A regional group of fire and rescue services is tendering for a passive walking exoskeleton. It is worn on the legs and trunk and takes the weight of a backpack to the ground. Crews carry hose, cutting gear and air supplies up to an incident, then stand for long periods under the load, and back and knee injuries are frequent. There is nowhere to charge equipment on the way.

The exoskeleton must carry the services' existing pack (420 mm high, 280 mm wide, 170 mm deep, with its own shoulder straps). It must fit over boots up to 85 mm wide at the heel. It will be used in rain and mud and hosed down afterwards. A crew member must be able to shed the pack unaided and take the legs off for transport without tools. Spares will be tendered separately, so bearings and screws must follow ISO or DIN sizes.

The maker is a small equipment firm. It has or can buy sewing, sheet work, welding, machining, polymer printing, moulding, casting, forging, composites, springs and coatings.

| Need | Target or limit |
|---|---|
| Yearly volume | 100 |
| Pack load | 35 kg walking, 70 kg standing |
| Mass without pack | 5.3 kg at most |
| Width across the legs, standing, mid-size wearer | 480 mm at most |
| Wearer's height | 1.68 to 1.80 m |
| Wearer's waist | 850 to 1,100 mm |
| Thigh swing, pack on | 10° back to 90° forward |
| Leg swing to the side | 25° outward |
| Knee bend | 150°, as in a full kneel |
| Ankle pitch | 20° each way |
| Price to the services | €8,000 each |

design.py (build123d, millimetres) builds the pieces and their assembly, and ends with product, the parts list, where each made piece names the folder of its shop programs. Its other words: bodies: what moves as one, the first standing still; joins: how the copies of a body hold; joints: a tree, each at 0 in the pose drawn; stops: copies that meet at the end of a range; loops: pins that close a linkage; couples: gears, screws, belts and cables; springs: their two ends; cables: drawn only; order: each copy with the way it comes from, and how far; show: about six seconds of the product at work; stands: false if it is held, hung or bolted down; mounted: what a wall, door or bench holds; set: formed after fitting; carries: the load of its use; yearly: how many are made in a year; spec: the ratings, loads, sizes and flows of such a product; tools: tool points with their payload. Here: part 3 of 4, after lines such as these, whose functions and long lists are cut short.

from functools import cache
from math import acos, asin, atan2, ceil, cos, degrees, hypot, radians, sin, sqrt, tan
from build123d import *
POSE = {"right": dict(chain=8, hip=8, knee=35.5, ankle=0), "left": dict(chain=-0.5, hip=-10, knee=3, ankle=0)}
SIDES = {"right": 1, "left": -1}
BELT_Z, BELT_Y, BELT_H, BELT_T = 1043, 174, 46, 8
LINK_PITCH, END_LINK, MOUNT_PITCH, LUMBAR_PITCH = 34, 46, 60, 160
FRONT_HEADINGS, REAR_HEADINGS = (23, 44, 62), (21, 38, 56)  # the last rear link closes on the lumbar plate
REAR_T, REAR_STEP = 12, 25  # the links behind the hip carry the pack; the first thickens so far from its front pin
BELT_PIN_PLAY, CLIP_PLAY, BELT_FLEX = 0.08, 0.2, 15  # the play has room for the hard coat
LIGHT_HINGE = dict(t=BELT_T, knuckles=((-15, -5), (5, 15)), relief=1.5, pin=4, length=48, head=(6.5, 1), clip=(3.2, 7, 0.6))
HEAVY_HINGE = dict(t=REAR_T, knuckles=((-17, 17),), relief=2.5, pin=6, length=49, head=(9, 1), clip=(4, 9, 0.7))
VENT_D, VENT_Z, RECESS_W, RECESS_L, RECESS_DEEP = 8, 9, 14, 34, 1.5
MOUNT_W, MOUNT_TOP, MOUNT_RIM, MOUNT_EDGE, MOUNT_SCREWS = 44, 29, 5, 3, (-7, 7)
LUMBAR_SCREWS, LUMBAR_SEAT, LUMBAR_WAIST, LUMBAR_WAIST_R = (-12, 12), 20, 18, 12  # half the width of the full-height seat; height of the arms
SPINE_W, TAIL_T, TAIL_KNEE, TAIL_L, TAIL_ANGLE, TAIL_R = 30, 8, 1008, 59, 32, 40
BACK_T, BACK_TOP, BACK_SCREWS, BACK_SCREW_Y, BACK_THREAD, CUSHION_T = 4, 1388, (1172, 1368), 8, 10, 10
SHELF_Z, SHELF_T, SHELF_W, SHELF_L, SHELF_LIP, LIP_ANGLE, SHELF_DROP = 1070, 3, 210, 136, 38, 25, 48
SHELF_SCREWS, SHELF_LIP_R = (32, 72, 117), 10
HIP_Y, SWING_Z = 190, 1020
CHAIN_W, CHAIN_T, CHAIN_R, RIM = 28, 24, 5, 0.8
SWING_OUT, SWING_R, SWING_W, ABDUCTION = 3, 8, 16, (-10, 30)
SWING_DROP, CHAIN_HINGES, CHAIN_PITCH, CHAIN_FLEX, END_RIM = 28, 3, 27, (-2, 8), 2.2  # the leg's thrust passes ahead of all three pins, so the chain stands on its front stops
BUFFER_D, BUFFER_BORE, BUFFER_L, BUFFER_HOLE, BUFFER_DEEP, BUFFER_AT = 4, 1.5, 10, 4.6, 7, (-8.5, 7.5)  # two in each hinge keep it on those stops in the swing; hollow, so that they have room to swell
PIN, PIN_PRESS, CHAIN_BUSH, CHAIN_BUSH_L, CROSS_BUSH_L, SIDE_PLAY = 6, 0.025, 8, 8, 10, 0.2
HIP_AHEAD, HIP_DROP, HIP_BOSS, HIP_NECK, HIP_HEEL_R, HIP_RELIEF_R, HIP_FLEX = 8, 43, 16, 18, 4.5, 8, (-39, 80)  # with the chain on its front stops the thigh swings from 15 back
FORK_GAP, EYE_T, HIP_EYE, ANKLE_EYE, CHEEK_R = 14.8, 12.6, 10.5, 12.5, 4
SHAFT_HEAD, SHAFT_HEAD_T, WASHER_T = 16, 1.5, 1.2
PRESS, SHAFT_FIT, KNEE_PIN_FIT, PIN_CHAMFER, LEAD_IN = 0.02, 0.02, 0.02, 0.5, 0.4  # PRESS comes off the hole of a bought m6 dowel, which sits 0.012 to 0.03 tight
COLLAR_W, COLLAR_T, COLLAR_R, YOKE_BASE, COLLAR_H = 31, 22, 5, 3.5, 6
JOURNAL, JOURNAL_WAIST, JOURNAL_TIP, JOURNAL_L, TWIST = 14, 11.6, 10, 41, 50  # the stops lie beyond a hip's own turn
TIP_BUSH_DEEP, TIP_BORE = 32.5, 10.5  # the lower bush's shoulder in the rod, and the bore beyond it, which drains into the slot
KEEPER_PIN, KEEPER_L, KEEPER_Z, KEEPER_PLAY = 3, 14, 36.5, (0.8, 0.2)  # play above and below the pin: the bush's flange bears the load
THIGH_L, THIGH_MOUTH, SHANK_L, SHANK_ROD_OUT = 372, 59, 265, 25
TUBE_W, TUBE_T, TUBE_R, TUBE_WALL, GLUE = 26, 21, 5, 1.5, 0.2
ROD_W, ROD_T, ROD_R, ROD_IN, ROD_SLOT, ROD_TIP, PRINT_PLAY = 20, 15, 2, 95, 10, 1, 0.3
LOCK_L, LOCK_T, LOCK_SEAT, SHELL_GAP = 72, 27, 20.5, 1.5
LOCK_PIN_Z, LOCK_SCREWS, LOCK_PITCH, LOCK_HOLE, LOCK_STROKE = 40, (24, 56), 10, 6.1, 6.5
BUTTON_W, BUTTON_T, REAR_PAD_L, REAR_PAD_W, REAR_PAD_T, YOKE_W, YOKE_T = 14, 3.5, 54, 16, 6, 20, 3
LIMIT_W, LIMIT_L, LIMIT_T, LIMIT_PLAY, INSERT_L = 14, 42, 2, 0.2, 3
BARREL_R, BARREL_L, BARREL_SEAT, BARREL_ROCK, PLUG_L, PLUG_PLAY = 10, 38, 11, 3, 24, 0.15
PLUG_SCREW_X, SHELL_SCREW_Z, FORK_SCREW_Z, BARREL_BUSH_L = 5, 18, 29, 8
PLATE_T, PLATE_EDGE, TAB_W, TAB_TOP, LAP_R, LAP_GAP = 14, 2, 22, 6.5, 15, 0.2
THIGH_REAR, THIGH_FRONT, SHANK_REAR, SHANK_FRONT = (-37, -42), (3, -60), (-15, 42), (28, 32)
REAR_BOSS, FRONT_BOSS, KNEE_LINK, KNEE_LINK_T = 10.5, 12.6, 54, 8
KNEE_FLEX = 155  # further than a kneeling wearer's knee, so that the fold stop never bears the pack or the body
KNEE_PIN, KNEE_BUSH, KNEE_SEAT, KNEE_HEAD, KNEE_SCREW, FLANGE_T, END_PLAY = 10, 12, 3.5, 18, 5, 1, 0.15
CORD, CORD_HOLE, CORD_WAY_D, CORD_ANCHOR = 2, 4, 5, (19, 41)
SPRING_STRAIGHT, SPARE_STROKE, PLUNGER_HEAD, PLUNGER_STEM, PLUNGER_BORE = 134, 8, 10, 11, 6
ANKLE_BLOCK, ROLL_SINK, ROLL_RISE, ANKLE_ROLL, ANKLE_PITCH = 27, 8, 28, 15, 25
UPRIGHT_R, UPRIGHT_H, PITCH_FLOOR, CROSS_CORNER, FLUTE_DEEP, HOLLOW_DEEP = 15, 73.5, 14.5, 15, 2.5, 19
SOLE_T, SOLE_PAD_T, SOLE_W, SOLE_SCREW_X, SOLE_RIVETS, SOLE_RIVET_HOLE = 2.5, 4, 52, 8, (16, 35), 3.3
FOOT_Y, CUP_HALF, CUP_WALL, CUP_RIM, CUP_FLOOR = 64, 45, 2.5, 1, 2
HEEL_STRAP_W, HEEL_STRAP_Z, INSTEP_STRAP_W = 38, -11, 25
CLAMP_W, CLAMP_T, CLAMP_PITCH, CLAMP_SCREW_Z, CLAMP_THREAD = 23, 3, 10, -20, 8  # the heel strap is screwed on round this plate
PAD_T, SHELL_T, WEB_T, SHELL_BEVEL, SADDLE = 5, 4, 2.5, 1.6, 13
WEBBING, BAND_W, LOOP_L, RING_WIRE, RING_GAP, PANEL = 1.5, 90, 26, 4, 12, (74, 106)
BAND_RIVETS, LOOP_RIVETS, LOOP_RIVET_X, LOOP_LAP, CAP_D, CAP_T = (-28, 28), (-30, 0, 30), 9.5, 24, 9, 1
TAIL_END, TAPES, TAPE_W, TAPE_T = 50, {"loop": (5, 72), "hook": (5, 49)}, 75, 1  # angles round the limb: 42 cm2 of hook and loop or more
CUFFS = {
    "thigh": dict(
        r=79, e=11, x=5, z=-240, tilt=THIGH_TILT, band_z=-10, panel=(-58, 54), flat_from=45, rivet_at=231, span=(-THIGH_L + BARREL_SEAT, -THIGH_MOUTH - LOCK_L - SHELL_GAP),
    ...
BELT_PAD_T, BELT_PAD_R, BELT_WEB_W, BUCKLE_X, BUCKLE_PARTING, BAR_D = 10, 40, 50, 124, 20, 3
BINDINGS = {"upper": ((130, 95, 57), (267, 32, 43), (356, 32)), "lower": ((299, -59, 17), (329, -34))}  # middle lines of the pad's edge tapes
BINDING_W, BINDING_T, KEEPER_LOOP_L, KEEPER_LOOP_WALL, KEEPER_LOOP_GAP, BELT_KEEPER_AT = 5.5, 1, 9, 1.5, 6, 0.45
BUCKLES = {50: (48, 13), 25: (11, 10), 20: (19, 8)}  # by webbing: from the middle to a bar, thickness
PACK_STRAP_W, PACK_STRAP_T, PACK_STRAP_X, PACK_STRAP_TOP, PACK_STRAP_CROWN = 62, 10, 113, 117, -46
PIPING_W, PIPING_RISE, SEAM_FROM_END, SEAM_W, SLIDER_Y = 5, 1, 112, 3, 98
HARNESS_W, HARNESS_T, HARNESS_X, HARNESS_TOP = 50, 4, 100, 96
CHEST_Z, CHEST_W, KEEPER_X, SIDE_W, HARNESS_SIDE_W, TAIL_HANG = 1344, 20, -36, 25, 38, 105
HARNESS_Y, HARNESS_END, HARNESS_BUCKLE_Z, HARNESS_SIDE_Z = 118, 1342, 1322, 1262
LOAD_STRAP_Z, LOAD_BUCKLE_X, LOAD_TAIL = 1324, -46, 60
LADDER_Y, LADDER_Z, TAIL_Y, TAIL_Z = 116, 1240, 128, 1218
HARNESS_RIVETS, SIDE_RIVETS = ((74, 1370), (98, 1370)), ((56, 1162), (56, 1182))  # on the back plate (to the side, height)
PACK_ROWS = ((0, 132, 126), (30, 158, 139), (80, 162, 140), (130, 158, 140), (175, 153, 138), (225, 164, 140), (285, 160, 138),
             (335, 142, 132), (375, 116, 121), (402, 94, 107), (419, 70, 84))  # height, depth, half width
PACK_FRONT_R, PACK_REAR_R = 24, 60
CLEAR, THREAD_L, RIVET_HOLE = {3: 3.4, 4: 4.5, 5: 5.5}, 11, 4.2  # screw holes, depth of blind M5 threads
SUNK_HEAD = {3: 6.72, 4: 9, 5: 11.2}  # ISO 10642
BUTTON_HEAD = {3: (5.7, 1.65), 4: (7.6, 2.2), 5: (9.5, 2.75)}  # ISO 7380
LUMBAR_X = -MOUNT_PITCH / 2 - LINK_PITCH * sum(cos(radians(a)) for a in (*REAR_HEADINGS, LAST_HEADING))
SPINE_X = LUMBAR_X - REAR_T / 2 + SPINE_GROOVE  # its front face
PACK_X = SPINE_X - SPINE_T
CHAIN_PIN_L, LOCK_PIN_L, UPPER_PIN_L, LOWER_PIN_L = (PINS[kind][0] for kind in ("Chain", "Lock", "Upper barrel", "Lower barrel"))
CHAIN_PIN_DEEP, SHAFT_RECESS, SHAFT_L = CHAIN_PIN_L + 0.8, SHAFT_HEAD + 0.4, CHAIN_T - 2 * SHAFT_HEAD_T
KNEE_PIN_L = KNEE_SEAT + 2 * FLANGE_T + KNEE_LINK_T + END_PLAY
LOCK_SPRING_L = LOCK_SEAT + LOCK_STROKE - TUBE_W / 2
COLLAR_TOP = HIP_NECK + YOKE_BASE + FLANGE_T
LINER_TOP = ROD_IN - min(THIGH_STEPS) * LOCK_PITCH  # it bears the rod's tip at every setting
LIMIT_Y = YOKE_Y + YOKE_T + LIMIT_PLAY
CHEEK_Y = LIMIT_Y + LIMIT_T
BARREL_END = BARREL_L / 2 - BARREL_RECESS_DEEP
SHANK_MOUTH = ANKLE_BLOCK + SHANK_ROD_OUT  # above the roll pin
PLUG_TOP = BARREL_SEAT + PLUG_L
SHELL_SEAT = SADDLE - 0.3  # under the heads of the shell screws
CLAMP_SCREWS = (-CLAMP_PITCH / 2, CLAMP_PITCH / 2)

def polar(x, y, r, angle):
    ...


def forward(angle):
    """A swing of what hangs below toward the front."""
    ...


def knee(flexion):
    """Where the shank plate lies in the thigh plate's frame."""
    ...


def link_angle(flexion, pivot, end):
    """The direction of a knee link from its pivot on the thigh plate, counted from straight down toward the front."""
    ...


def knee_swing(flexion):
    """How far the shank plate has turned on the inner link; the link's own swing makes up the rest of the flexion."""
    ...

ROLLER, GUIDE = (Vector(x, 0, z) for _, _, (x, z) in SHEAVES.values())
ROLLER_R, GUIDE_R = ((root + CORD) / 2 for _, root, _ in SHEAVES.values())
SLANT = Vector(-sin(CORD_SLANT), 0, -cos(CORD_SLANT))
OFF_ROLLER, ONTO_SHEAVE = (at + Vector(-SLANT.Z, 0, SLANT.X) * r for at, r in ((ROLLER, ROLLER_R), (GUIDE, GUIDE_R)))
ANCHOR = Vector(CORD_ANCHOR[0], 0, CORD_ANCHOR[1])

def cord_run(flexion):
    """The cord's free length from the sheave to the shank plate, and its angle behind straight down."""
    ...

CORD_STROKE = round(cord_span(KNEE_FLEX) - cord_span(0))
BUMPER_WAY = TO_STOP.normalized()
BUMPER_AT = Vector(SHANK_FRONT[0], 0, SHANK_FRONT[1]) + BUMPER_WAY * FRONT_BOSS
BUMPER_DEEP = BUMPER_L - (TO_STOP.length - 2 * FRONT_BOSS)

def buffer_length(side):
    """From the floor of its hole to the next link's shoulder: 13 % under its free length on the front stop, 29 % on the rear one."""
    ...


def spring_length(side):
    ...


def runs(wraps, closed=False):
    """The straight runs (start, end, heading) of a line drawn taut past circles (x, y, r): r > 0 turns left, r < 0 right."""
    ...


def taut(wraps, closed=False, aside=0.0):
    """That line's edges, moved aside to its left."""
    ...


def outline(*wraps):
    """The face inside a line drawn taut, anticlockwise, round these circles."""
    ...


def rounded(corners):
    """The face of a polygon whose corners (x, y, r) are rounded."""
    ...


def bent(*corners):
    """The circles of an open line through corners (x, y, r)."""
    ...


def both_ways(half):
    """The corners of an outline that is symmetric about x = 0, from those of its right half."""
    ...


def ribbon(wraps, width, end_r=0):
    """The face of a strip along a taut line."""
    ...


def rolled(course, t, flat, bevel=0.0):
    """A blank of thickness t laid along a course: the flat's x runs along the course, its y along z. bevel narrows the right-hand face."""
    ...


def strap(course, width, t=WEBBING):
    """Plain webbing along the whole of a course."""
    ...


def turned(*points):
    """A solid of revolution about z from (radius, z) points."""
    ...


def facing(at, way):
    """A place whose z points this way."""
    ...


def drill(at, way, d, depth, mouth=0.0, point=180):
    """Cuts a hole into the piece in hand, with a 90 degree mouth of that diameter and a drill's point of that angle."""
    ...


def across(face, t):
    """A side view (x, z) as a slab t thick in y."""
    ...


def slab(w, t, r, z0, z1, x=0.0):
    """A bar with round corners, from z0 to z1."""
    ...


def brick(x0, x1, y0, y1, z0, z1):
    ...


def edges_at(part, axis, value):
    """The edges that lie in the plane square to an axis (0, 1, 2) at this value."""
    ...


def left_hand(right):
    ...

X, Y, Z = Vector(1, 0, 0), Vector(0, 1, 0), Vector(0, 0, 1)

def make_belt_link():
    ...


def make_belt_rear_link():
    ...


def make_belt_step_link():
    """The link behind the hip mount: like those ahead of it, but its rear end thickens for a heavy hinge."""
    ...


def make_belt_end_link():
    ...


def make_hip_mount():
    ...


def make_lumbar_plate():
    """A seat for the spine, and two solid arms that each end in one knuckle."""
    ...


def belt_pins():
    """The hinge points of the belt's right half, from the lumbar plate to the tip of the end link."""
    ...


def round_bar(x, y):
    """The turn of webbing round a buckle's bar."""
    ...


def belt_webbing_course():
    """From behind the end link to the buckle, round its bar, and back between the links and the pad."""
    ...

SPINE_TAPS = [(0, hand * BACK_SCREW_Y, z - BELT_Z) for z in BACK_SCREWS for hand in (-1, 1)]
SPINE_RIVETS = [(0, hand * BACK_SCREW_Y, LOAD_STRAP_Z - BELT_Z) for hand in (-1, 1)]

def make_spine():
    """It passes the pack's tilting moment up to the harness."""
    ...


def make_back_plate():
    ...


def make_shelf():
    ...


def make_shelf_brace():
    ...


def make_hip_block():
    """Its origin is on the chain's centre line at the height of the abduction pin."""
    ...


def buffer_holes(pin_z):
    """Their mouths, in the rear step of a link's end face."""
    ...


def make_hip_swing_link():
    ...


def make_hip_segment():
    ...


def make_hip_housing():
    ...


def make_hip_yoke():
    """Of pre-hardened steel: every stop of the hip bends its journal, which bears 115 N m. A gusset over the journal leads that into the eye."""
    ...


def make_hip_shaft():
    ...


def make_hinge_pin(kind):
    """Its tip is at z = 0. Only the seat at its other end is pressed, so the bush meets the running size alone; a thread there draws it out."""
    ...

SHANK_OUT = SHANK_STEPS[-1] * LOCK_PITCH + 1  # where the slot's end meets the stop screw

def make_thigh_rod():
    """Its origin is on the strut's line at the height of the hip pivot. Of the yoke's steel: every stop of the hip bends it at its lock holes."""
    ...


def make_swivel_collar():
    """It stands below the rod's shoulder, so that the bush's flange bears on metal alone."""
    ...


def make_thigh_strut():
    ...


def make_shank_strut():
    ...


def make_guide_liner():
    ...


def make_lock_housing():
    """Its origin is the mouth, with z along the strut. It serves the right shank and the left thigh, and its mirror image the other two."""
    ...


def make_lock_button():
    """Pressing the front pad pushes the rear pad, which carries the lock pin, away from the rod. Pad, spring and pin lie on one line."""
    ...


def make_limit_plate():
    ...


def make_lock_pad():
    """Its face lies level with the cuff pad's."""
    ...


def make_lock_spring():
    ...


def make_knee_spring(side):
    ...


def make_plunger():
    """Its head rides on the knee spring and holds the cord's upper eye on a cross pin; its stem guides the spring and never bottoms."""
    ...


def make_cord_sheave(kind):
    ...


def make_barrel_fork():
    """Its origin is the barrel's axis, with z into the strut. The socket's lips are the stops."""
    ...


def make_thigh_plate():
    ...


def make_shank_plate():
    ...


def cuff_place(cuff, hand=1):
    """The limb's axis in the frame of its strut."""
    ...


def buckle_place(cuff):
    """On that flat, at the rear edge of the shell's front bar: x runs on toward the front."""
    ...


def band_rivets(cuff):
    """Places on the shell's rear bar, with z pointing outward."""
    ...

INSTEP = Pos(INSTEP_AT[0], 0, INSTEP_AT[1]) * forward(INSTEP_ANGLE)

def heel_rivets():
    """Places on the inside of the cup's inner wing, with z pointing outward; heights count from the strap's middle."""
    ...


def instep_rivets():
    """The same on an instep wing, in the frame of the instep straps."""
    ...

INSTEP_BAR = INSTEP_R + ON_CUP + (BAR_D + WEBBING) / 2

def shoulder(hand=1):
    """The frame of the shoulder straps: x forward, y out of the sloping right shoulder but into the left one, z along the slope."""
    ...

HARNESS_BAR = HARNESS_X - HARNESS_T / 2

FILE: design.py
def harness_side_blank():
    x, back = HARNESS_BAR - BAR_D / 2 - 1.5 * WEBBING, SPINE_X + BACK_T + WEBBING / 2
    course = bent((x, -85), (x, -163, 30), (back, -140, 60), (back, -30))
    length = sum(e.length for e in taut(course))
    holes = [Pos(length + 30 - y, z) * Face(Wire.make_circle(RIVET_HOLE / 2)) for y, z in SIDE_RIVETS]
    return course, WEBBING, ribbon(bent((18, HARNESS_SIDE_Z), (length - 110, 1172, 150), (length - 15, 1172)), HARNESS_SIDE_W, 2).cut(*holes).face()


@cache
def make_rolled(blank):
    with BuildPart() as part:
        add(rolled(*blank()))
    return part.part


def keeper_course():
    """Round the pack strap and the harness strap on top of the shoulder; its ends lap on top. x along the slope, y out of the shoulder."""
    half, top, low = PACK_STRAP_W / 2 + 2, PACK_STRAP_TOP + WEBBING / 2, HARNESS_TOP - HARNESS_T - WEBBING / 2
    lap = top + WEBBING + 2 * TAPE_T
    return bent((half - 10, top), (-half, top, 4), (-half, low, 4), (half + 5, low, 4), (half, lap, 4), (10 - half, lap))


def make_shoulder_keeper():
    return strap(keeper_course(), SIDE_W)


def keeper_tape_flat():
    return rounded(both_ways([(PACK_STRAP_W / 2 - 9, -SIDE_W / 2, 1), (PACK_STRAP_W / 2 - 9, SIDE_W / 2, 1)]))


def make_keeper_tape():
    """Hook tape and loop tape are cut alike."""
    with BuildPart() as part:
        extrude(keeper_tape_flat(), amount=TAPE_T)
    return part.part


LOAD_BUCKLE = (PACK_X + LOAD_BUCKLE_X, -PACK_ROWS[5][2] - WEBBING - BAR_D / 2)


def load_strap_course():
    """From its sewn loop at the buckle forward round the spine, round the pack, and through the buckle to its tail."""
    _, depth, half = PACK_ROWS[5]
    (x, y), reach, out = LOAD_BUCKLE, BUCKLES[SIDE_W][0], WEBBING / 2
    right = [(PACK_X - depth + PACK_REAR_R, PACK_REAR_R - half, PACK_REAR_R + out), (PACK_X - PACK_FRONT_R, PACK_FRONT_R - half, PACK_FRONT_R + out),
             (SPINE_X - WEBBING, -SPINE_W / 2, 1.5 * WEBBING)]
    left = [(a, -b, r) for a, b, r in right[::-1]]
    return [(x + reach + 14, y, 0), round_bar(x + reach, y), *right[1:], *left, right[0], round_bar(x - reach, y), (x - reach - LOAD_TAIL, y, 0)]


def make_load_strap():
    with BuildPart() as part:
        add(strap(load_strap_course(), SIDE_W))
        for _, y, _ in SPINE_RIVETS:
            drill((SPINE_X, y, 0), X, RIVET_HOLE, 2 * WEBBING)
    return part.part


CHEST_BAR = PACK_STRAP_X + WEBBING + BAR_D / 2


def chest_strap_course():
    x = PACK_STRAP_X + WEBBING / 2
    bar = round_bar(CHEST_BAR, -BUCKLES[CHEST_W][0])
    return [(x, -TAIL_Y, 0), bar, (x + WEBBING + 1, bar[1] - 36, 0)]


def make_chest_strap():
    return strap(chest_strap_course(), CHEST_W)


def strap_tail_course():
    """The loose end below the ladder lock, turned back at its tip; x forward, y up."""
    return bent((0, 10), (0, -16, 20), (-16, -TAIL_HANG, 4), (-26, -TAIL_HANG - 5))


def make_strap_tail():
    return strap(strap_tail_course(), CHEST_W)


# ---------------------------------------------------------------- bought parts
def make_backpack():
    """The bag with its piped lid, lid straps, rear pocket, zip pulls and grab loop; its origin is the foot of its front face."""
    def section(z, depth, half, out=0.0):
        front, rear = PACK_FRONT_R, min(PACK_REAR_R, depth - 30) + out
        return Pos(0, 0, z) * rounded([(0, -half - out, front), (0, half + out, front), (-depth - out, half + out, rear), (-depth - out, -half - out, rear)])

    def over(out, low, high):
        """A skin over the bag's upper part, between two lines that fall toward the rear."""
        skin = Solid.make_loft([section(z + 3, depth, half, out).outer_wire() for z, depth, half in PACK_ROWS[5:]])
        return skin & across(rounded([(-182, low, 0), (-1, low + 77, 0), (-1, high + 77, 0), (-182, high, 0)]), 400)

    top = PACK_ROWS[-1][0]
    with BuildPart() as part:
        loft([section(*row) for row in PACK_ROWS])
        add(over(4, 281, 450))
        add(over(6.5, 280, 285))
        pocket = Pos(-142, 0, 0) * slab(62, 210, 30, 22, 150)
        add(pocket.fillet(14, edges_at(pocket, 2, 22) + edges_at(pocket, 2, 150)))
        for hand in (-1, 1):
            add(Pos(-97, hand * 140, 166) * across(outline((-22, 0, 5), (22, 2, 5)), 16))
            add(Pos(-64, hand * 140, 180) * across(outline((-4, -2, 8), (4, 2, 8)), 14))
            add(Pos(-161, hand * 80, 0) * slab(18, 28, 3, 280, 308))
            add(Pos(-168, hand * 80, 0) * slab(16, 24, 3, 22, 44))
        grab = ribbon(bent((-50, top - 12), (-30, top + 22, 25), (30, top + 22, 25), (50, top - 12)), 5)
        extrude(Plane.YZ.offset(-2) * grab, amount=22, dir=-X)
    return part.part


def make_buckle(width):
    """A side-release buckle, closed; webbing runs along y and turns round a bar at each end."""
    reach, t = BUCKLES[width]
    body, high = reach - 6, width / 2 + 4
    with BuildPart() as part:
        extrude(Plane.YZ * rounded(both_ways([(reach + 3, -high, 3), (reach + 3, high, 3)])), amount=t / 2 - 1, both=True)
        add(slab(t, 2 * body, 2, 1 - high, high - 1))
        for hand in (-1, 1):
            add(brick(-t, t, *sorted((hand * body, hand * (reach + 5))), -width / 2 - 0.5, width / 2 + 0.5), mode=Mode.SUBTRACT)
            with Locations((0, hand * reach, 0)):
                Cylinder(BAR_D / 2, width + 2)
            if body > 10:
                add(facing((-t, -body / 5, hand * (high + body / 3 - 4)), X) * Solid.make_cylinder(body / 3, 2 * t), mode=Mode.SUBTRACT)
        for share in (-0.7, 0.25, 0.7) if body > 20 else (0.4,):
            add(brick(t / 2 - 1.2, t, body * share - 0.7, body * share + 0.7, -high, high), mode=Mode.SUBTRACT)
    return part.part


def make_ladder_lock(width):
    """It lies on x = 0, with its thumb tab downward."""
    with BuildPart() as part:
        extrude(Plane.YZ * rounded(both_ways([(width / 2 + 4, -22, 9), (width / 2 + 4, 18, 4)])), amount=8, dir=X)
        fillet(edges_at(part, 0, 8), 2)
        for z in (-8, 1, 10):
            add(brick(-1, 9, -width / 2, width / 2, z - 2.5, z + 2.5), mode=Mode.SUBTRACT)
    return part.part


def make_keeper_loop(width):
    """It is stitched to a strap, which runs along its y, and holds the strap's tail to it."""
    w, t = width / 2 + 0.5, KEEPER_LOOP_GAP / 2
    with BuildPart() as part:
        for grown, mode in ((KEEPER_LOOP_WALL, Mode.ADD), (0, Mode.SUBTRACT)):
            add(across(rounded(both_ways([(t + grown, -w - grown, 0.5 + grown), (t + grown, w + grown, 0.5 + grown)])), KEEPER_LOOP_L), mode=mode)
    return part.part


def make_chest_slider():
    """It stands on x = 0 astride the chest strap."""
    with BuildPart() as part:
        extrude(Plane.YZ * rounded(both_ways([(7, -CHEST_W / 2 - 5, 3), (7, CHEST_W / 2 + 5, 3)])), amount=3 * WEBBING, dir=X)
        add(brick(-1, WEBBING, -8, 8, -CHEST_W / 2 - 0.5, CHEST_W / 2 + 0.5), mode=Mode.SUBTRACT)
        add(brick(-1, 9, -2, 2, -CHEST_W / 2, CHEST_W / 2), mode=Mode.SUBTRACT)
    return part.part


def make_buckle_half(socket):
    """The belt's buckle parts behind its side catches; the tongue's three prongs lie in the hollow socket."""
    with BuildPart() as part:
        add(make_buckle(BELT_WEB_W))
        add(brick(-20, 20, BUCKLE_PARTING, 60, -40, 40), mode=Mode.SUBTRACT if socket else Mode.INTERSECT)
        if socket:
            add(brick(-4, 4, -38, BUCKLE_PARTING + 1, -22, 22), mode=Mode.SUBTRACT)
        else:
            add(brick(-4, 4, BUCKLE_PARTING + 3, 43, -22, 22), mode=Mode.SUBTRACT)
            for z in (-19.5, 0, 19.5):
                add(brick(-3.5, 3.5, -20, BUCKLE_PARTING + 1, z - 2, z + 2))
    return part.part


def make_webbing_ring():
    with BuildPart() as part:
        with BuildLine(Plane.XZ):
            high = BAND_W / 2 + 6
            FilletPolyline((0, -high), (RING_GAP, -high), (RING_GAP, high), (0, high), radius=4, close=True)
        path = part.pending_edges_as_wire
        with BuildSketch(Plane(path @ 0, z_dir=path % 0)):
            Circle(RING_WIRE / 2)
        sweep(path=path)
    return part.part


def hex_socket(d, top, depth):
    add(Pos(0, 0, top - depth) * Solid.extrude(Face(Wire.make_polygon([polar(0, 0, d * 0.35, 60 * k) for k in range(6)])), (0, 0, depth + 1)), mode=Mode.SUBTRACT)


def make_sunk_screw(d, length):
    head = SUNK_HEAD[d] / 2
    with BuildPart() as part:
        add(turned((0, 0), (head, 0), (d / 2, d / 2 - head), (d / 2, 0.4 - length), (d / 2 - 0.4, -length), (0, -length)))
        hex_socket(d, 0, 0.4 * d)
    return part.part


def make_button_screw(d, length):
    head, high = BUTTON_HEAD[d]
    with BuildPart() as part:
        with BuildSketch(Plane.XZ):
            with BuildLine():
                Polyline((head * 0.22, high), (0, high), (0, -length), (d / 2 - 0.4, -length), (d / 2, 0.4 - length), (d / 2, 0), (head / 2, 0), (head / 2, 0.3))
                RadiusArc((head / 2, 0.3), (head * 0.22, high), -head * 0.55)
            make_face()
        revolve(axis=Axis.Z)
        hex_socket(d, high, 0.6 * high)
    return part.part


def make_dowel(d, length):
    c = d / 10
    with BuildPart() as part:
        add(turned((0, 0), (d / 2 - c, 0), (d / 2, c), (d / 2, length - c), (d / 2 - c, length), (0, length)))
    return part.part


def make_belt_pin(hinge):
    """Its head stands on z = 0."""
    (head, high), (root, _, t), r, length, groove = hinge["head"], hinge["clip"], hinge["pin"] / 2, hinge["length"], -BELT_H - CLIP_PLAY
    with BuildPart() as part:
        add(turned((0, high), (head / 2 - 0.3, high), (head / 2, high - 0.3), (head / 2, 0), (r, 0), (r, groove), (root / 2, groove), (root / 2, groove - t - 0.05),
                   (r, groove - t - 0.05), (r, 0.3 - length), (r - 0.3, -length), (0, -length)))
    return part.part


def make_clip(groove, outside, t):
    """An E-clip, open toward +x."""
    throat, mouth = groove / 2 - 0.5, groove / 2 + 0.3
    with BuildPart() as part:
        with BuildSketch():
            Circle(outside / 2)
            Circle(groove / 2, mode=Mode.SUBTRACT)
            Polygon((0, -throat), (outside / 2, -mouth), (outside / 2, mouth), (0, throat), align=None, mode=Mode.SUBTRACT)
            with Locations([polar(0, 0, groove / 2, angle) for angle in (-115, 115)]):
                Circle(0.9, mode=Mode.SUBTRACT)
        extrude(amount=t)
    return part.part


def make_rivet(d, grip):
    """A blind rivet as set. Its large flange stands on z = 0, on the webbing or the nylon."""
    flange, high, bulb = 1.5 * d, 0.35 * d, 0.72 * d
    with BuildPart() as part:
        add(turned((d / 4, high), (d / 2, high), (flange, 0.3), (flange, 0), (d / 2, 0), (d / 2, -grip), (bulb, -grip), (bulb, -grip - high), (d / 2, -grip - 2.2 * high),
                   (0, -grip - 2.2 * high), (0, -1), (d / 4, -1)))
    return part.part


def make_cap_rivet(wall):
    """A two-piece strap rivet as set through one layer of webbing, and through a wall that stands on z = 0."""
    cap, shank = CAP_D / 2, 2
    with BuildPart() as part:
        add(turned((0, -WEBBING - CAP_T), (cap - CAP_T, -WEBBING - CAP_T), (cap, -WEBBING), (shank, -WEBBING), (shank, wall), (cap, wall),
                   (cap - CAP_T, wall + CAP_T), (0, wall + CAP_T)))
    return part.part


def make_flanged_bush(bore, outside, flange, length, flare=FLANGE_T):
    """The flange stands on z = 0; the mouth is flared where the wall is bent over."""
    r = (bore + SHAFT_FIT) / 2
    with BuildPart() as part:
        add(turned((r, FLANGE_T - flare), (r + flare, FLANGE_T), (flange / 2, FLANGE_T), (flange / 2, 0), (outside / 2, 0), (outside / 2, FLANGE_T - length), (r, FLANGE_T - length)))
    return part.part


def make_insert():
    with BuildPart() as part:
        add(turned((1.5, 0), (2, 0), (2, -INSERT_L), (1.5, -INSERT_L)))
    return part.part


def make_bumper(d, length):
    with BuildPart() as part:
        Cylinder(d / 2, length, align=(Align.CENTER, Align.CENTER, Align.MIN))
    return part.part


# ---------------------------------------------------------------- putting it together
places, bodies, order = {}, {"back frame": []}, []
joins, joints, stops, loops, couples, springs, cables = [], [], [], [], [], [], []


def point(place, at=(0, 0, 0)):
    return [round(v, 3) for v in (place * Pos(at)).position]


def heading(place, way):
    return [round(v, 6) for v in (place * Pos(way)).position - place.position]


def copy_of(piece, body, place):
    places.setdefault(piece, []).append(place)
    bodies.setdefault(body, []).append(name := f"{piece}-{len(places[piece])}")
    return name


def put(steps, piece, body, place, way=None, travel=40, **joined):
    """A copy goes in from this way of its own frame (or is threaded, as a strap is), and is joined: press=copy, glue=[copies]."""
    name = copy_of(piece, body, place)
    steps.append({"put": [name], **({} if way is None else {"in_place": way} if isinstance(way, str) else {"from": heading(place, way), "travel": travel})})
    joins.extend([name, other, how] for how, others in joined.items() for other in ([others] if isinstance(others, str) else others))
    return name


def put_group(steps, name, inner, place, way, travel):
    steps += [{"group": name, "steps": inner}, {"put": [f"@{name}"], "from": heading(place, way), "travel": travel}]


def joint(name, on, moves, place, axis, span, between=(), kind="hinge", **words):
    joints.append({"name": name, "type": kind, "on": on, "moves": moves, "at": point(place), "axis": heading(place, axis), "range": [round(v, 2) for v in span], **words})
    stops.extend({"joint": name, "at": round(end, 2), "between": list(pair)} for end, pair in zip(span, between) if pair)


def build_back():
    """Lumbar plate, spine, back plate and shelf."""
    frame, belt = "back frame", Pos(LUMBAR_X, 0, BELT_Z) * Rot(0, 0, -90)
    shelf, front = Pos(PACK_X, 0, SHELF_Z), Pos(SPINE_X, 0, 0)
    made = {"spine": put(order, "Spine", frame, Pos(SPINE_X, 0, BELT_Z))}
    made["lumbar"] = put(order, "Lumbar plate", frame, belt, Y)
    made["shelf"] = put(order, "Shelf", frame, shelf, -X)
    put(order, "Shelf brace", frame, shelf * Pos(-SHELF_T, 0, -SHELF_T), -X, 150)
    for z in LUMBAR_SCREWS:
        put(order, "Spine screw, thread lock", frame, belt * facing((0, REAR_T / 2, z), Y), Z)
    for x in SHELF_SCREWS:
        put(order, "Shelf screw, thread lock", frame, shelf * Pos(-x, 0, 0), Z)
    made["plate"] = put(order, "Back plate", frame, front, X)
    for _, y, z in SPINE_TAPS:
        put(order, "Back plate screw, thread lock", frame, front * facing((BACK_T, y, BELT_Z + z), X), Z)
    return made


def build_belt_half(side, lumbar):
    """Links from the lumbar plate forward; each greased pin hangs by its head in the hard-anodised knuckles, with a clip below."""
    hand = SIDES[side]
    pins = [Vector(x, hand * y, BELT_Z) for x, y in belt_pins()]
    last_body, last_copy, made = "back frame", lumbar, {}
    for k, (a, b) in enumerate(zip(pins, pins[1:])):
        rear, mount, end = k <= len(REAR_HEADINGS), k == len(REAR_HEADINGS) + 1, k == len(pins) - 2
        body = f"{side} hip mount" if mount else f"{side} belt link {k + 1}"
        male, female = (b, a) if rear else (a, b)
        link = Location(Plane(male, x_dir=female - male, z_dir=Z * (-hand if rear else hand)))
        if mount:
            made["mount place"] = Pos((a + b) / 2) * Rot(0, 0, 90 - 90 * hand)
            name = made["mount"] = put(order, "Hip mount", body, made["mount place"], X * hand)
        else:
            piece = "Belt step link" if k == len(REAR_HEADINGS) else "Belt rear link" if rear else "Belt end link" if end else "Belt link"
            name = put(order, piece, body, link, -X if rear else X)
        holder = body if rear or mount else last_body
        kind, hinge = ("Belt rear pin", HEAVY_HINGE) if rear else ("Belt pin", LIGHT_HINGE)
        pin = put(order, kind, holder, Pos(a + Z * BELT_H / 2), Z, 50)
        put(order, f"{kind} clip", holder, Pos(a - Z * (BELT_H / 2 + CLIP_PLAY + hinge["clip"][2])) * Rot(0, 0, 90 * hand), -X, 10, snap=pin)
        joint(f"{side} belt hinge {k + 1}", last_body, body, Pos(a), Z * hand, (-BELT_FLEX, BELT_FLEX) if k else (-2 * BELT_FLEX, 0), limp=True)
        last_body, last_copy = body, name
    made.update(end=last_copy, end_body=last_body, end_place=link)
    return made


def eye_bushes(steps, kind, eye, body, place):
    """A flanged bush is pressed into each face of an eye; their flanges run on the fork's cheeks."""
    for way in (-1, 1):
        put(steps, f"{kind} bush", body, place * facing((0, way * EYE_T / 2, 0), Y * way), Z, 10, press=eye)


def pivot_shaft(steps, kind, body, place, hand):
    """The shaft goes in from outside. Screw and washer seat on its end, so that they hold the cheeks without bending them."""
    floor = SHAFT_L / 2
    put(steps, f"{kind} shaft", body, place * facing((0, -hand * floor, 0), Y * -hand), Z)
    put(steps, "Shaft washer", body, place * facing((0, hand * floor, 0), Y * hand), Z, 10)
    put(steps, "Shaft screw, thread lock", body, place * facing((0, hand * (floor + WASHER_T), 0), Y * hand), Z, 15)


def build_hip(side):
    """Block, chain, housing, yoke and rod. Gives their steps, the thigh's frame, the rod and its collar."""
    hand, pose, steps = SIDES[side], POSE[side], []
    mount, top = f"{side} hip mount", Pos(0, -hand * HIP_Y, SWING_Z)
    inward = Rot(0, 0, 90 - 90 * hand)  # turns a piece's +y to the wearer
    block = put(steps, "Hip block", mount, top * inward)

    def bushed(piece, body, place, bush_places, next_pin=None):
        """Gives the link, and its buffers with their seats."""
        own = []
        name = put(own, piece, body, place)
        for bush_place in bush_places:
            put(own, "Chain bush", body, bush_place, Z, 20, press=name)
        seats = [place * facing(Vector(at) + Z * BUFFER_DEEP, -Z) for at in buffer_holes(-next_pin)] if next_pin else []
        buffers = [(put(own, f"Chain buffer {side}", body, floor, Z, 15), floor) for floor in seats]
        put_group(steps, body, own, place, -Z, 30)
        return name, buffers

    body, pin = f"{side} hip swing link", top * Pos(0, -hand * SWING_OUT, 0)
    above, buffers = bushed(f"Hip swing link {side}", body, top, [pin * facing((0, 0, 0), X * way) for way in (-1, 1)], SWING_DROP)
    put(steps, "Cross pin", mount, pin * facing((-CHAIN_W / 2, 0, 0), X), Z, press=block)
    joint(f"{side} hip abduction", mount, body, pin, X * -hand, ABDUCTION, [(above, block)] * 2, holds_by="load")
    here, angle = top * Pos(0, 0, -SWING_DROP), pose["chain"]
    for k in range(CHAIN_HINGES):
        last = k == CHAIN_HINGES - 1
        next_body, link = f"{side} hip housing" if last else f"{side} hip segment {k + 1}", here * forward(angle)
        mouth = Y if last else Y * hand
        name, below = bushed("Hip housing" if last else f"Hip segment {side}", next_body, link, [link * facing(mouth * -CHAIN_BUSH_L / 2, mouth)], None if last else CHAIN_PITCH)
        springs.extend({"copy": buffer, "from": [body, point(floor)], "to": [next_body, point(floor, (0, 0, buffer_length(side)))]} for buffer, floor in buffers)
        put(steps, "Chain pin", body, here * facing((0, hand * (CHAIN_T / 2 - CHAIN_PIN_L), 0), Y * hand), Z, 25, press=above)
        joint(f"{side} hip chain {k + 1}", body, next_body, here, -Y, [end - angle for end in CHAIN_FLEX], [(name, above)] * 2, holds_by="load")
        body, above, buffers, here = next_body, name, below, link * Pos(0, 0, -CHAIN_PITCH)
    pivot = link * Pos(HIP_AHEAD, 0, -HIP_DROP) * forward(pose["hip"])
    thigh, yoke_body, rod_body, own, rod_steps = pivot * Pos(-HIP_AHEAD, 0, 0), f"{side} hip yoke", f"{side} thigh rod", [], []
    yoke = put(own, "Hip yoke", yoke_body, pivot)
    eye_bushes(own, "Hip", yoke, yoke_body, pivot)
    put_group(steps, yoke_body, own, link, -Z, 45)
    pivot_shaft(steps, "Hip", body, link * Pos(HIP_AHEAD, 0, -HIP_DROP), hand)
    joint(f"{side} hip flexion", body, yoke_body, pivot, -Y, [end - pose["hip"] for end in HIP_FLEX], [(yoke, above)] * 2, holds_by="load")
    rod_copy = put(rod_steps, "Thigh rod", rod_body, thigh)
    collar = put(rod_steps, "Swivel collar", rod_body, thigh * Pos(0, 0, -COLLAR_TOP), Z, 15, glue=rod_copy)
    put(rod_steps, "Swivel tip bush", rod_body, thigh * Pos(0, 0, -COLLAR_TOP - TIP_BUSH_DEEP), Z, TIP_BUSH_DEEP + 5, press=rod_copy)
    put(rod_steps, "Swivel bush", rod_body, thigh * Pos(0, 0, -COLLAR_TOP), Z, 20, press=rod_copy)
    put_group(steps, rod_body, rod_steps, thigh, -Z, JOURNAL_L + 5)
    keeper = put(steps, "Swivel keeper pin", rod_body, thigh * facing((JOURNAL_TIP / 2, -KEEPER_L / 2, FLANGE_T - COLLAR_TOP - KEEPER_Z), Y), -Z, 20, press=rod_copy)
    joint(f"{side} leg twist", yoke_body, rod_body, thigh * Pos(0, 0, -COLLAR_TOP), Z * -hand, (-TWIST, TWIST), [(keeper, yoke)] * 2, holds_by="load")
    return steps, thigh, rod_copy, collar

def build_strut(side, limb, frame, mouth, barrel):
    """Tube with lock, shell and barrel fork. mouth and barrel have their z into the tube and their y to the wearer.

    Only liner and lock housing are bonded. The fork is screwed, so shell, spring and plunger come off at the knee end.
    """
    hand, body, button_body, steps = SIDES[side], f"{side} {'shank' if limb == 'calf' else limb}", f"{side} {limb} lock button", []
    made, right_hand = {"steps": steps}, heading(mouth, X)[0] > 0
    front = mouth if right_hand else mouth * Rot(0, 0, 180)  # the button is always in front
    tube = put(steps, "Thigh strut" if limb == "thigh" else "Shank strut", body, mouth)
    put(steps, "Guide liner", body, front, -Z, LINER_TOP + 5, glue=tube)
    housing = made["housing"] = put(steps, f"Lock housing {'right' if right_hand else 'left'}-hand", body, front, -Z, 80, glue=tube)
    for z in LOCK_SCREWS:
        put(steps, "Threaded insert", body, mouth * facing((0, LIMIT_Y, z), Y), Z, 10, press=housing)
    slide = Pos((mouth * Pos(0, 0, LOCK_PIN_Z)).position) * Rot(frame.orientation) * Rot(90 - 90 * hand, 0, 0)
    put(steps, "Lock bush", body, slide * facing((-LOCK_SEAT, 0, 0), X), -Z, 15, press=tube, glue=housing)
    made["pin"] = put(steps, "Lock pin", button_body, slide * facing((LOCK_PIN_L - LOCK_SEAT, 0, 0), -X), Z, 25)
    coil = slide * facing((TUBE_W / 2, 0, 0), X)
    spring = put(steps, "Lock spring", body, coil, Z, 25)
    springs.append({"copy": spring, "from": [body, point(coil)], "to": [button_body, point(coil, (0, 0, LOCK_SPRING_L))]})
    button = made["button"] = put(steps, "Lock button", button_body, slide, Y, 30)
    pin_screw = put(steps, "Lock pin screw, thread lock", button_body, slide * facing((-LOCK_SEAT - REAR_PAD_T, 0, 0), -X), Z, 15)
    plate = put(steps, "Limit plate", body, mouth * Location(Plane((0, LIMIT_Y, LOCK_PIN_Z), x_dir=X, z_dir=Y)), Z, 10)
    for z in LOCK_SCREWS:  # the shank's rod has a stop screw; the thigh's pulls right out, so that the legs come off without tools
        stop = limb == "calf" and z == LOCK_SCREWS[1]
        screw = ("Rod stop screw, thread lock" if stop else "Limit plate screw, thread lock", body, mouth * facing((0, CHEEK_Y, z), Y), Z, 20)
        made.update(stop_screw=screw) if stop else put(steps, *screw)
    if limb == "thigh":
        put(steps, "Lock pad", body, mouth * Location(Plane((0, CHEEK_Y, LOCK_PIN_Z), x_dir=X, z_dir=Y)), Z, 10, glue=plate)
    made["shell"] = put(steps, f"{limb.title()} shell {side}", body, frame, Z if limb == "calf" else -Z, 300)
    if limb == "thigh":
        foot, plunger_body, own = barrel * Pos(0, 0, PLUG_TOP), f"{side} plunger", []
        head = foot * Pos(0, 0, spring_length(side))
        put(own, "Plunger", plunger_body, head)
        put(own, "Cord pin", plunger_body, head * facing((0, -KEEPER_L / 2, PLUNGER_HEAD / 2), Y), Z, 20)
        put_group(steps, plunger_body, own, head, -Z, 200)
        spring = put(steps, f"Knee spring {side}", body, foot, -Z, 200)
        springs.append({"copy": spring, "from": [body, point(foot)], "to": [plunger_body, point(head)]})
    made["fork"] = put(steps, "Barrel fork", body, barrel, -Z, 30)
    for x in (-PLUG_SCREW_X, PLUG_SCREW_X):
        put(steps, "Fork screw, thread lock", body, barrel * facing((x, TUBE_T / 2, FORK_SCREW_Z), Y), Z, 20)
        put(steps, "Shell screw, thread lock", body, barrel * facing((x, SHELL_SEAT, SHELL_SCREW_Z), Y), Z, 20)
    joint(f"{side} {limb} lock", body, button_body, slide, -X, (0, LOCK_STROKE), [(button, housing)] * 2, "slide")
    made["aside"] = {name: [round(-LOCK_STROKE * v, 3) for v in heading(slide, X)] for name in (button, made["pin"], pin_screw)}
    return made


def dress_cuff(side, limb, frame, shell):
    hand, cuff, body = SIDES[side], CUFFS[limb], f"{side} {'shank' if limb == 'calf' else limb}"
    place = frame * cuff_place(cuff, hand)
    bar = buckle_place(cuff)
    bar = place * Pos(bar.position.X, hand * bar.position.Y, bar.position.Z) * Rot(0, 0, hand * cuff["flat_from"]) * Rot(90 - 90 * hand, 0, 0)
    ring = put(order, "Webbing ring", body, bar * Pos(LOOP_L + (SHELL_T - RING_WIRE) / 2, 0, 0), X, 20)
    loop = put(order, "Strap loop", body, bar, "threaded", tie=[ring, shell])
    for z in LOOP_RIVETS:
        put(order, "Loop rivet", body, bar * facing((LOOP_RIVET_X, -SHELL_T / 2 - WEBBING - 0.1, z), Y), -Z, 15, stake=loop)
    level = place * Pos(0, 0, cuff["band_z"]) * Rot(90 - 90 * hand, 0, 0)
    band = put(order, f"{limb.title()} band", body, level, "threaded")
    for piece in ("loop tape", "hook tape", "patch"):
        put(order, f"{limb.title()} {piece}", body, level, "wound", sew=band)
    for at, out in band_rivets(cuff):
        put(order, "Strap rivet", body, level * facing(at, -out), -Z, 15, stake=shell)
    pad = put(order, f"{limb.title()} pad {side}", body, place, "wound", glue=shell)
    put(order, f"{limb.title()} panel", body, place * Pos(0, 0, sum(cuff["panel"]) / 2) * Rot(90 - 90 * hand, 0, 0), "wound", sew=band)
    joins.append([band, pad, "sew"])


def build_knee(side, upper, lower):
    """Two plates and two crossed links. upper and lower are the frames of the barrels."""
    hand, flexion, steps, own = SIDES[side], POSE[side]["knee"], [], []
    top, bottom, made = f"{side} knee thigh plate", f"{side} knee shank plate", {}
    made["thigh"] = put(steps, f"Knee thigh plate {side}", top, upper)
    for kind, at, way in (("roller", ROLLER, X), ("sheave", GUIDE, -Z)):
        put(steps, f"Cord {kind}", top, upper * facing(at, Y), heading(facing((0, 0, 0), Y).inverse(), way), 25)
        put(steps, "Cord guide pin", top, upper * facing(at - Y * hand * PLATE_T / 2, Y * hand), Z, 20, press=made["thigh"])
    made["shank"] = put(own, f"Knee shank plate {side}", bottom, lower)
    made["bumper"] = put(own, "Knee bumper", bottom, lower * facing(BUMPER_AT - BUMPER_WAY * BUMPER_DEEP, BUMPER_WAY), Z, 10, glue=made["shank"])
    put(own, "Cord pin", bottom, lower * facing(ANCHOR + Y * hand * PLATE_T / 2, Y * -hand), Z, 20, press=made["shank"])
    for way in (-1, 1):
        for plate_steps, body, frame, plate in ((steps, top, upper, "thigh"), (own, bottom, lower, "shank")):
            put(plate_steps, "Barrel bush", body, frame * facing((way * (TAB_W / 2 - BARREL_BUSH_L), 0, 0), X * way), Z, 10, press=made[plate])
    on = lambda frame, pivot: frame * Pos(pivot[0], 0, pivot[1])

    def link(steps, name, pivot, end, out):
        body, inner = f"{side} knee {name} link", []
        along = on(upper, pivot) * forward(link_angle(flexion, pivot, end))
        copy = put(inner, "Knee link", body, along * Pos(0, out * (PLATE_T / 2 + FLANGE_T + KNEE_LINK_T / 2), 0) * Rot(0, 0, 90 + 90 * out))
        for z in (0, -KNEE_LINK):
            put(inner, "Knee bush", body, along * facing((0, out * (PLATE_T / 2 + FLANGE_T), z), Y * -out), Z, 10, press=copy)
        put_group(steps, body, inner, along, Y * out, 10)
        return body

    def pin(steps, body, place, out, halved):
        head = place * facing((0, out * (PLATE_T / 2 - KNEE_SEAT + KNEE_PIN_L), 0), Y * out)
        put(steps, "Knee thrust washer", body, head * Pos(0, 0, -FLANGE_T), Z, 10)
        put(steps, "Knee pin", body, head, Z, 20)
        back = out * LAP_GAP if halved else -out * PLATE_T / 2
        put(steps, f"Knee {'rear' if halved else 'front'} screw, thread lock", body, place * facing((0, back, 0), Y * -out), Z, 25)

    still = {f"{side} hip chain {k + 1}": 0 for k in range(CHAIN_HINGES)} | {f"{side} hip flexion": 0}
    outer = link(steps, "outer", THIGH_REAR, SHANK_FRONT, -hand)
    pin(steps, top, on(upper, THIGH_REAR), -hand, True)
    inner = link(own, "inner", THIGH_FRONT, SHANK_REAR, hand)
    pin(own, bottom, on(lower, SHANK_REAR), hand, True)
    put_group(steps, f"{side} lower knee", own, lower, -Z, 60)
    pin(steps, bottom, on(lower, SHANK_FRONT), -hand, False)
    pin(steps, top, on(upper, THIGH_FRONT), hand, False)
    # The shank plate swings 115 degrees on the inner link, and that link 40 on the thigh plate: together the knee's 0 to 155.
    # Bumper and bosses stop it at straight, the two lugs when folded. It has no clutch: within 5.6 degrees of straight (standing, and
    # in the stance of a straight-legged step) weight locks it and the leg carries; bent further it is free, and the wearer carries
    for name, link_body, pivot, end in (("inner link", inner, THIGH_FRONT, SHANK_REAR), ("outer link", outer, THIGH_REAR, SHANK_FRONT)):
        joint(f"{side} knee {name}", top, link_body, on(upper, pivot), Y, [link_angle(flexion, pivot, end) - link_angle(f, pivot, end) for f in (0, KNEE_FLEX)], holds_by="load", after=still)
    made["span"] = (-knee_swing(flexion), knee_swing(KNEE_FLEX) - knee_swing(flexion))
    joint(f"{side} knee", inner, bottom, on(lower, SHANK_REAR), Y, made["span"], [(made["bumper"], made["thigh"]), (made["shank"], made["thigh"])], holds_by="load", after=still)
    loops.append({"between": [outer, bottom], "at": point(on(lower, SHANK_FRONT)), "axis": heading(lower, Y)})
    return {**made, "steps": steps, "top": top, "bottom": bottom}


def build_foot(side, roll):
    """Stirrup, ankle and shank rod. roll is the frame of the roll pin."""
    hand, angle, steps, own = SIDES[side], POSE[side]["ankle"], [], []
    foot, cross_body, rod_body = f"{side} foot", f"{side} ankle cross", f"{side} shank rod"
    pitch = roll * Pos(0, 0, -ROLL_RISE)
    level = pitch * forward(angle)
    inward = level * Rot(0, 0, 90 - 90 * hand)
    upright = put(steps, "Ankle upright", foot, inward)
    cross = put(own, "Ankle cross", cross_body, pitch)
    put(own, "Cross bush", cross_body, roll * facing((-CROSS_BUSH_L / 2, 0, 0), X), Z, 20, press=cross)
    eye_bushes(own, "Ankle", cross, cross_body, pitch)
    put_group(steps, cross_body, own, level, Z, 35)
    pivot_shaft(steps, "Ankle", foot, level, hand)
    sole, under = [], inward * Pos(0, 0, -UPRIGHT_H - SOLE_T)
    plate = put(sole, "Sole plate", foot, under)
    cup_place = level * Pos(0, hand * FOOT_Y, -UPRIGHT_H)
    cup = put(sole, f"Heel cup {side}", foot, cup_place, Z)
    for x, y in ((i * SOLE_RIVETS[0], j * SOLE_RIVETS[1]) for i in (-1, 1) for j in (-1, 1)):
        put(sole, "Sole rivet", foot, cup_place * Pos(x, y, CUP_FLOOR), Z, 10, stake=plate)
    put_group(steps, f"{side} sole", sole, level, Y * hand, 30)
    for x in (-SOLE_SCREW_X, SOLE_SCREW_X):
        put(steps, "Sole screw, thread lock", foot, under * facing((x, 0, 0), -Z), Z, 15)
    put(steps, "Sole pad", foot, under * Pos(0, 0, -SOLE_PAD_T), -Z, 10, glue=plate)
    block = put(steps, "Ankle block", rod_body, roll, Z, 20)
    put(steps, "Cross pin", rod_body, roll * facing((-CHAIN_W / 2, 0, 0), X), Z, press=block)
    rod_copy = put(steps, "Shank rod", rod_body, roll, Z, 20, glue=block)
    joint(f"{side} ankle roll", rod_body, cross_body, roll, X * -hand, (-ANKLE_ROLL, ANKLE_ROLL), [(cross, block)] * 2, holds_by="load")
    joint(f"{side} ankle pitch", cross_body, foot, pitch, -Y, (-ANKLE_PITCH - angle, ANKLE_PITCH - angle), [(cross, upright)] * 2, holds_by="load")
    heel = level * Pos(0, 0, HEEL_STRAP_Z) * Rot(90 - 90 * hand, 0, 0)
    put(steps, f"Heel strap {side}", foot, level * Pos(0, 0, HEEL_STRAP_Z), "wound")
    put(steps, "Heel clamp plate", foot, inward * Location(Plane((0, -CHAIN_T / 2 - WEBBING, HEEL_STRAP_Z), x_dir=X, z_dir=-Y)), -Y, 45)
    for x in CLAMP_SCREWS:
        put(steps, "Heel clamp screw, thread lock", foot, inward * facing((x, -CHAIN_T / 2 - 2 * WEBBING - CLAMP_T, CLAMP_SCREW_Z), -Y), Z, 15)
    rivets, instep = [heel * Pos(0, FOOT_Y) * place for place in heel_rivets()], cup_place * INSTEP
    buckle = put(steps, "Instep buckle", foot, instep * Pos(INSTEP_BAR, 0, 0), X, 20)
    for flip in (0, 180):
        put(steps, "Instep strap", foot, instep * Rot(flip, 0, 0), "threaded", sew=buckle)
        rivets += [instep * Rot(flip, 0, 0) * place for place in instep_rivets()]
    for place in rivets:
        put(steps, "Strap rivet", foot, place, -Z, 15, stake=cup)
    return steps, rod_copy, block


def build_leg(side, belt):
    """Thigh, knee and shank take the rods of foot and hip with the lock buttons pressed; then the leg is screwed to the belt."""
    hand, (hip_steps, thigh, thigh_rod, collar) = SIDES[side], build_hip(side)
    inward, down = Rot(0, 0, 90 - 90 * hand), Rot(0, 180, 0)
    upper = thigh * Pos(0, 0, -THIGH_L)
    lower = upper * knee(POSE[side]["knee"])
    top = build_strut(side, "thigh", thigh, thigh * Pos(0, 0, -THIGH_MOUTH) * inward * down, upper * inward)
    bottom = build_strut(side, "calf", lower, lower * Pos(0, 0, -SHANK_L) * inward, lower * inward * down)
    plates, steps = build_knee(side, upper, lower), top["steps"]
    put_group(steps, f"{side} knee", plates["steps"], upper, -Z, 25)
    for way in (-1, 1):  # two short pins leave the middle free for the cord
        put(steps, "Upper barrel pin", f"{side} thigh", upper * facing((way * (BARREL_END - UPPER_PIN_L), 0, 0), X * way), Z, 20, press=top["fork"])
    put_group(steps, f"{side} shank", bottom["steps"], lower, -Z, 25)
    put(steps, "Lower barrel pin", f"{side} shank", lower * facing((BARREL_END - LOWER_PIN_L, 0, 0), X), Z, press=bottom["fork"])
    foot_steps, shank_rod, ankle_block = build_foot(side, lower * Pos(0, 0, -SHANK_L - SHANK_MOUTH))
    put_group(steps, f"{side} foot", foot_steps, lower, -Z, ROD_IN + 5)
    steps[-1]["aside"] = bottom["aside"]
    stop_screw = put(steps, *bottom["stop_screw"])
    put_group(steps, f"{side} hip", hip_steps, thigh, Z, ROD_IN + 5)
    steps[-1]["aside"] = top["aside"]
    put_group(order, f"{side} leg", steps, Pos(), Y * -hand, 30)
    for z in MOUNT_SCREWS:
        put(order, "Hip block screw, thread lock", f"{side} hip mount", belt["mount place"] * facing((0, BELT_T / 2, z), Y), Z, 20)
    # Beyond 135 degrees the wearer's calf and thigh flatten each other, and the cloth behind them gives with them; the shells stay clear
    dress_cuff(side, "thigh", thigh, top["shell"])
    dress_cuff(side, "calf", lower, bottom["shell"])

    rock = (-BARREL_ROCK, BARREL_ROCK)
    joint(f"{side} thigh length", f"{side} thigh rod", f"{side} thigh", thigh * Pos(0, 0, -THIGH_MOUTH), -Z, (COLLAR_TOP + COLLAR_H - THIGH_MOUTH, ROD_IN),
          [(collar, top["housing"])], "slide", after={f"{side} thigh lock": LOCK_STROKE}, comes_out=True, holds_by=[top["pin"], thigh_rod], lifted=True)
    joint(f"{side} upper barrel", f"{side} thigh", plates["top"], upper, X * -hand, rock, [(plates["thigh"], top["fork"])] * 2, holds_by="load")
    joint(f"{side} lower barrel", plates["bottom"], f"{side} shank", lower, X * -hand, rock, [(plates["shank"], bottom["fork"])] * 2, holds_by="load")
    joint(f"{side} shank length", f"{side} shank", f"{side} shank rod", lower * Pos(0, 0, -SHANK_L), -Z, (-SHANK_ROD_OUT, SHANK_OUT),
          [(ankle_block, bottom["housing"]), (shank_rod, stop_screw)], "slide", after={f"{side} calf lock": LOCK_STROKE}, holds_by=[bottom["pin"], shank_rod], lifted=True)

    # The cord is bought made to length, with a spliced eye on each cord pin. It pulls the plunger down on its spring: 0.4 N m at
    # straight, 2.6 at 60 degrees, 4.3 at 120. Its lever grows from 6 to 24 mm as the knee bends; the couple has the mean ratio
    head, ratio = PLUG_TOP + spring_length(side), CORD_STROKE / knee_swing(KNEE_FLEX)
    joint(f"{side} plunger", f"{side} thigh", f"{side} plunger", upper * Pos(0, 0, head), -Z, [v * ratio for v in plates["span"]], kind="slide")
    couples.append({"follows": f"{side} plunger", "drive": f"{side} knee", "ratio": round(ratio, 4), "cable": True})
    _, angle = cord_run(POSE[side]["knee"])
    leaves = Vector(-sin(angle), 0, -cos(angle))
    arrives = Vector(heading(knee(POSE[side]["knee"]).inverse(), leaves))
    way = [(f"{side} plunger", upper, Z * (head + (PLUNGER_HEAD - KEEPER_PIN) / 2), -Z), (f"{side} thigh", upper, Z * PLUG_TOP, -Z), (f"{side} thigh", upper, Z * BARREL_SEAT, -Z),
           (plates["top"], upper, Z * ROLLER.Z, -Z), (plates["top"], upper, OFF_ROLLER, SLANT), (plates["top"], upper, ONTO_SHEAVE, SLANT),
           (plates["top"], upper, GUIDE + Vector(-leaves.Z, 0, leaves.X) * GUIDE_R, leaves), (plates["bottom"], lower, ANCHOR - arrives * KEEPER_PIN / 2, arrives)]
    cables.append({"name": f"{side} knee cord, UHMWPE", "d": CORD, "finish": "black plastic", "through": [[body, point(frame, at), heading(frame, d)] for body, frame, at, d in way]})


def dress_back(back, belt):
    """Belt webbing, belt pad and harness."""
    frame, level, halves = "back frame", Pos(0, 0, BELT_Z), {}
    for side, hand in SIDES.items():
        halves[side] = copy_of(f"Belt buckle {'socket' if hand > 0 else 'tongue'}", belt[side]["end_body"], level * Pos(BUCKLE_X, 0, 0))
    order.append({"put": list(halves.values()), "from": [1, 0, 0], "travel": 40})
    for side, hand in SIDES.items():
        half = belt[side]
        flip = level * Rot(90 - 90 * hand, 0, 0)
        a, b, way = runs(belt_webbing_course())[1]
        between = a + (b - a) * BELT_KEEPER_AT - way.cross(Z) * (KEEPER_LOOP_GAP - WEBBING) / 2
        keeper = put(order, "Belt keeper", half["end_body"], flip * Location(Plane(between, x_dir=way.cross(Z), z_dir=Z)), X, 20)
        put(order, "Belt webbing", half["end_body"], flip, "threaded", sew=[halves[side], keeper])
        for z in (-VENT_Z, VENT_Z):
            put(order, "Belt rivet", half["end_body"], half["end_place"] * facing((LINK_PITCH / 2, BELT_T / 2 + WEBBING, z), Y), Z, 15, stake=half["end"])
    pad = put(order, "Belt pad", frame, level, "wound", glue=back["lumbar"])
    for edge in BINDINGS:
        put(order, f"Belt pad {edge} binding", frame, level, "wound", glue=pad)
    for side, hand in SIDES.items():
        strap = put(order, f"Harness strap {side}", frame, shoulder(hand), "wound")
        under = put(order, f"Harness side strap {side}", frame, Pos(), "wound")
        upright = Pos(HARNESS_BAR, -hand * HARNESS_Y, HARNESS_BUCKLE_Z) * Rot(90, 0, 0)
        buckle = put(order, "Harness buckle", frame, upright, X, 20)
        put(order, "Harness tab", frame, upright, "threaded", sew=[strap, buckle])
        put(order, "Harness adjuster", frame, upright, "threaded", sew=[under, buckle])
        for piece, t, spots in (("Harness rivet", HARNESS_T, HARNESS_RIVETS), ("Side strap rivet", WEBBING, SIDE_RIVETS)):
            for y, z in spots:
                put(order, piece, frame, facing((SPINE_X + BACK_T + t, -hand * y, z), X), Z, 15, stake=back["plate"])
        back[side] = strap


def load_pack(back):
    """The pack comes with its own straps and buckles. The load strap, riveted under the cushion, lashes it to the spine; two keepers hold its straps on the harness."""
    frame = "back frame"
    parts = [copy_of("Backpack", frame, Pos(PACK_X, 0, SHELF_Z)), copy_of("Chest buckle", frame, Pos(CHEST_BAR, 0, CHEST_Z))]
    for side, hand in SIDES.items():
        parts += [copy_of(f"Pack strap {side}", frame, shoulder(hand)), copy_of(f"Pack side strap {side}", frame, Pos()),
                  copy_of("Ladder lock", frame, Pos(PACK_STRAP_X + WEBBING, -hand * LADDER_Y, LADDER_Z)),
                  copy_of("Strap tail", frame, Pos(PACK_STRAP_X - WEBBING / 2, -hand * TAIL_Y, TAIL_Z) * Rot(90, 0, 0)),
                  copy_of("Chest slider", frame, Pos(PACK_STRAP_X, -hand * SLIDER_Y, CHEST_Z)), copy_of("Chest strap", frame, Pos(0, 0, CHEST_Z) * Rot(90 - 90 * hand, 0, 0))]
    order.append({"put": parts, "from": [0, 0, 1], "travel": 450})
    joins.append([parts[0], back["shelf"], "rests"])
    buckle = put(order, "Load buckle", frame, Pos(*LOAD_BUCKLE, LOAD_STRAP_Z) * Rot(0, 0, -90), X, 20)
    put(order, "Load strap", frame, Pos(0, 0, LOAD_STRAP_Z), "threaded", sew=buckle)
    for _, y, _ in SPINE_RIVETS:
        put(order, "Load strap rivet", frame, facing((SPINE_X + WEBBING, y, LOAD_STRAP_Z), X), Z, 15, stake=back["spine"])
    put(order, "Back cushion", frame, Pos(SPINE_X + BACK_T, 0, 0), X, 20, glue=back["plate"])
    for side, hand in SIDES.items():  # a keeper is sewn under the harness and closes on itself by hook and loop, so the pack comes off
        place = shoulder(hand) * Location(Plane((KEEPER_X, 0, PACK_STRAP_CROWN), x_dir=Z, z_dir=X * -hand))
        keeper = put(order, "Shoulder keeper", frame, place, "wound", sew=back[side])
        for k, kind in enumerate(TAPES):
            put(order, f"Keeper {kind} tape", frame, place * Pos(0, PACK_STRAP_TOP + WEBBING + k * TAPE_T, 0) * Rot(-90, 0, 0), "threaded", sew=keeper)


back = build_back()
belt = {side: build_belt_half(side, back["lumbar"]) for side in SIDES}
for side in SIDES:
    build_leg(side, belt[side])
dress_back(back, belt)
load_pack(back)


def copies(piece, shape):
    return [place * shape for place in places[piece]]


if __name__ == "__main__":
    assembly = Compound(children=[
        *copies("Lumbar plate", make_lumbar_plate()),  # Lumbar plate
        *copies("Belt link", make_belt_link()),  # Belt link
        *copies("Belt rear link", make_belt_rear_link()),  # Belt rear link
        *copies("Belt step link", make_belt_step_link()),  # Belt step link
        *copies("Belt end link", make_belt_end_link()),  # Belt end link
        *copies("Hip mount", make_hip_mount()),  # Hip mount
        *copies("Spine", make_spine()),  # Spine
        *copies("Back plate", make_back_plate()),  # Back plate
        *copies("Shelf", make_shelf()),  # Shelf
        *copies("Shelf brace", make_shelf_brace()),  # Shelf brace
        *copies("Hip block", make_hip_block()),  # Hip block
        *copies("Hip swing link right", make_hip_swing_link()),  # Hip swing link right
        *copies("Hip swing link left", left_hand(make_hip_swing_link())),  # Hip swing link left
        *copies("Hip segment right", make_hip_segment()),  # Hip segment right
        *copies("Hip segment left", left_hand(make_hip_segment())),  # Hip segment left
        *copies("Hip housing", make_hip_housing()),  # Hip housing
        *copies("Hip yoke", make_hip_yoke()),  # Hip yoke
        *copies("Hip shaft", make_hip_shaft()),  # Hip shaft
        *copies("Chain pin", make_hinge_pin("Chain")),  # Chain pin
        *copies("Cross pin", make_hinge_pin("Cross")),  # Cross pin
        *copies("Lock pin", make_hinge_pin("Lock")),  # Lock pin
        *copies("Upper barrel pin", make_hinge_pin("Upper barrel")),  # Upper barrel pin
        *copies("Lower barrel pin", make_hinge_pin("Lower barrel")),  # Lower barrel pin
        *copies("Thigh rod", make_thigh_rod()),  # Thigh rod
        *copies("Swivel collar", make_swivel_collar()),  # Swivel collar
        *copies("Thigh strut", make_thigh_strut()),  # Thigh strut
        *copies("Shank strut", make_shank_strut()),  # Shank strut
        *copies("Guide liner", make_guide_liner()),  # Guide liner
        *copies("Lock housing right-hand", make_lock_housing()),  # Lock housing right-hand
        *copies("Lock housing left-hand", left_hand(make_lock_housing())),  # Lock housing left-hand
        *copies("Lock button", make_lock_button()),  # Lock button
        *copies("Limit plate", make_limit_plate()),  # Limit plate
        *copies("Lock pad", make_lock_pad()),  # Lock pad
        *copies("Lock spring", make_lock_spring()),  # Lock spring
        *copies("Plunger", make_plunger()),  # Plunger
        *copies("Cord roller", make_cord_sheave("roller")),  # Cord roller
        *copies("Cord sheave", make_cord_sheave("sheave")),  # Cord sheave
        *copies("Knee spring right", make_knee_spring("right")),  # Knee spring right
        *copies("Knee spring left", make_knee_spring("left")),  # Knee spring left
        *copies("Barrel fork", make_barrel_fork()),  # Barrel fork
        *copies("Knee thigh plate right", make_thigh_plate()),  # Knee thigh plate right
        *copies("Knee thigh plate left", left_hand(make_thigh_plate())),  # Knee thigh plate left
        *copies("Knee shank plate right", make_shank_plate()),  # Knee shank plate right
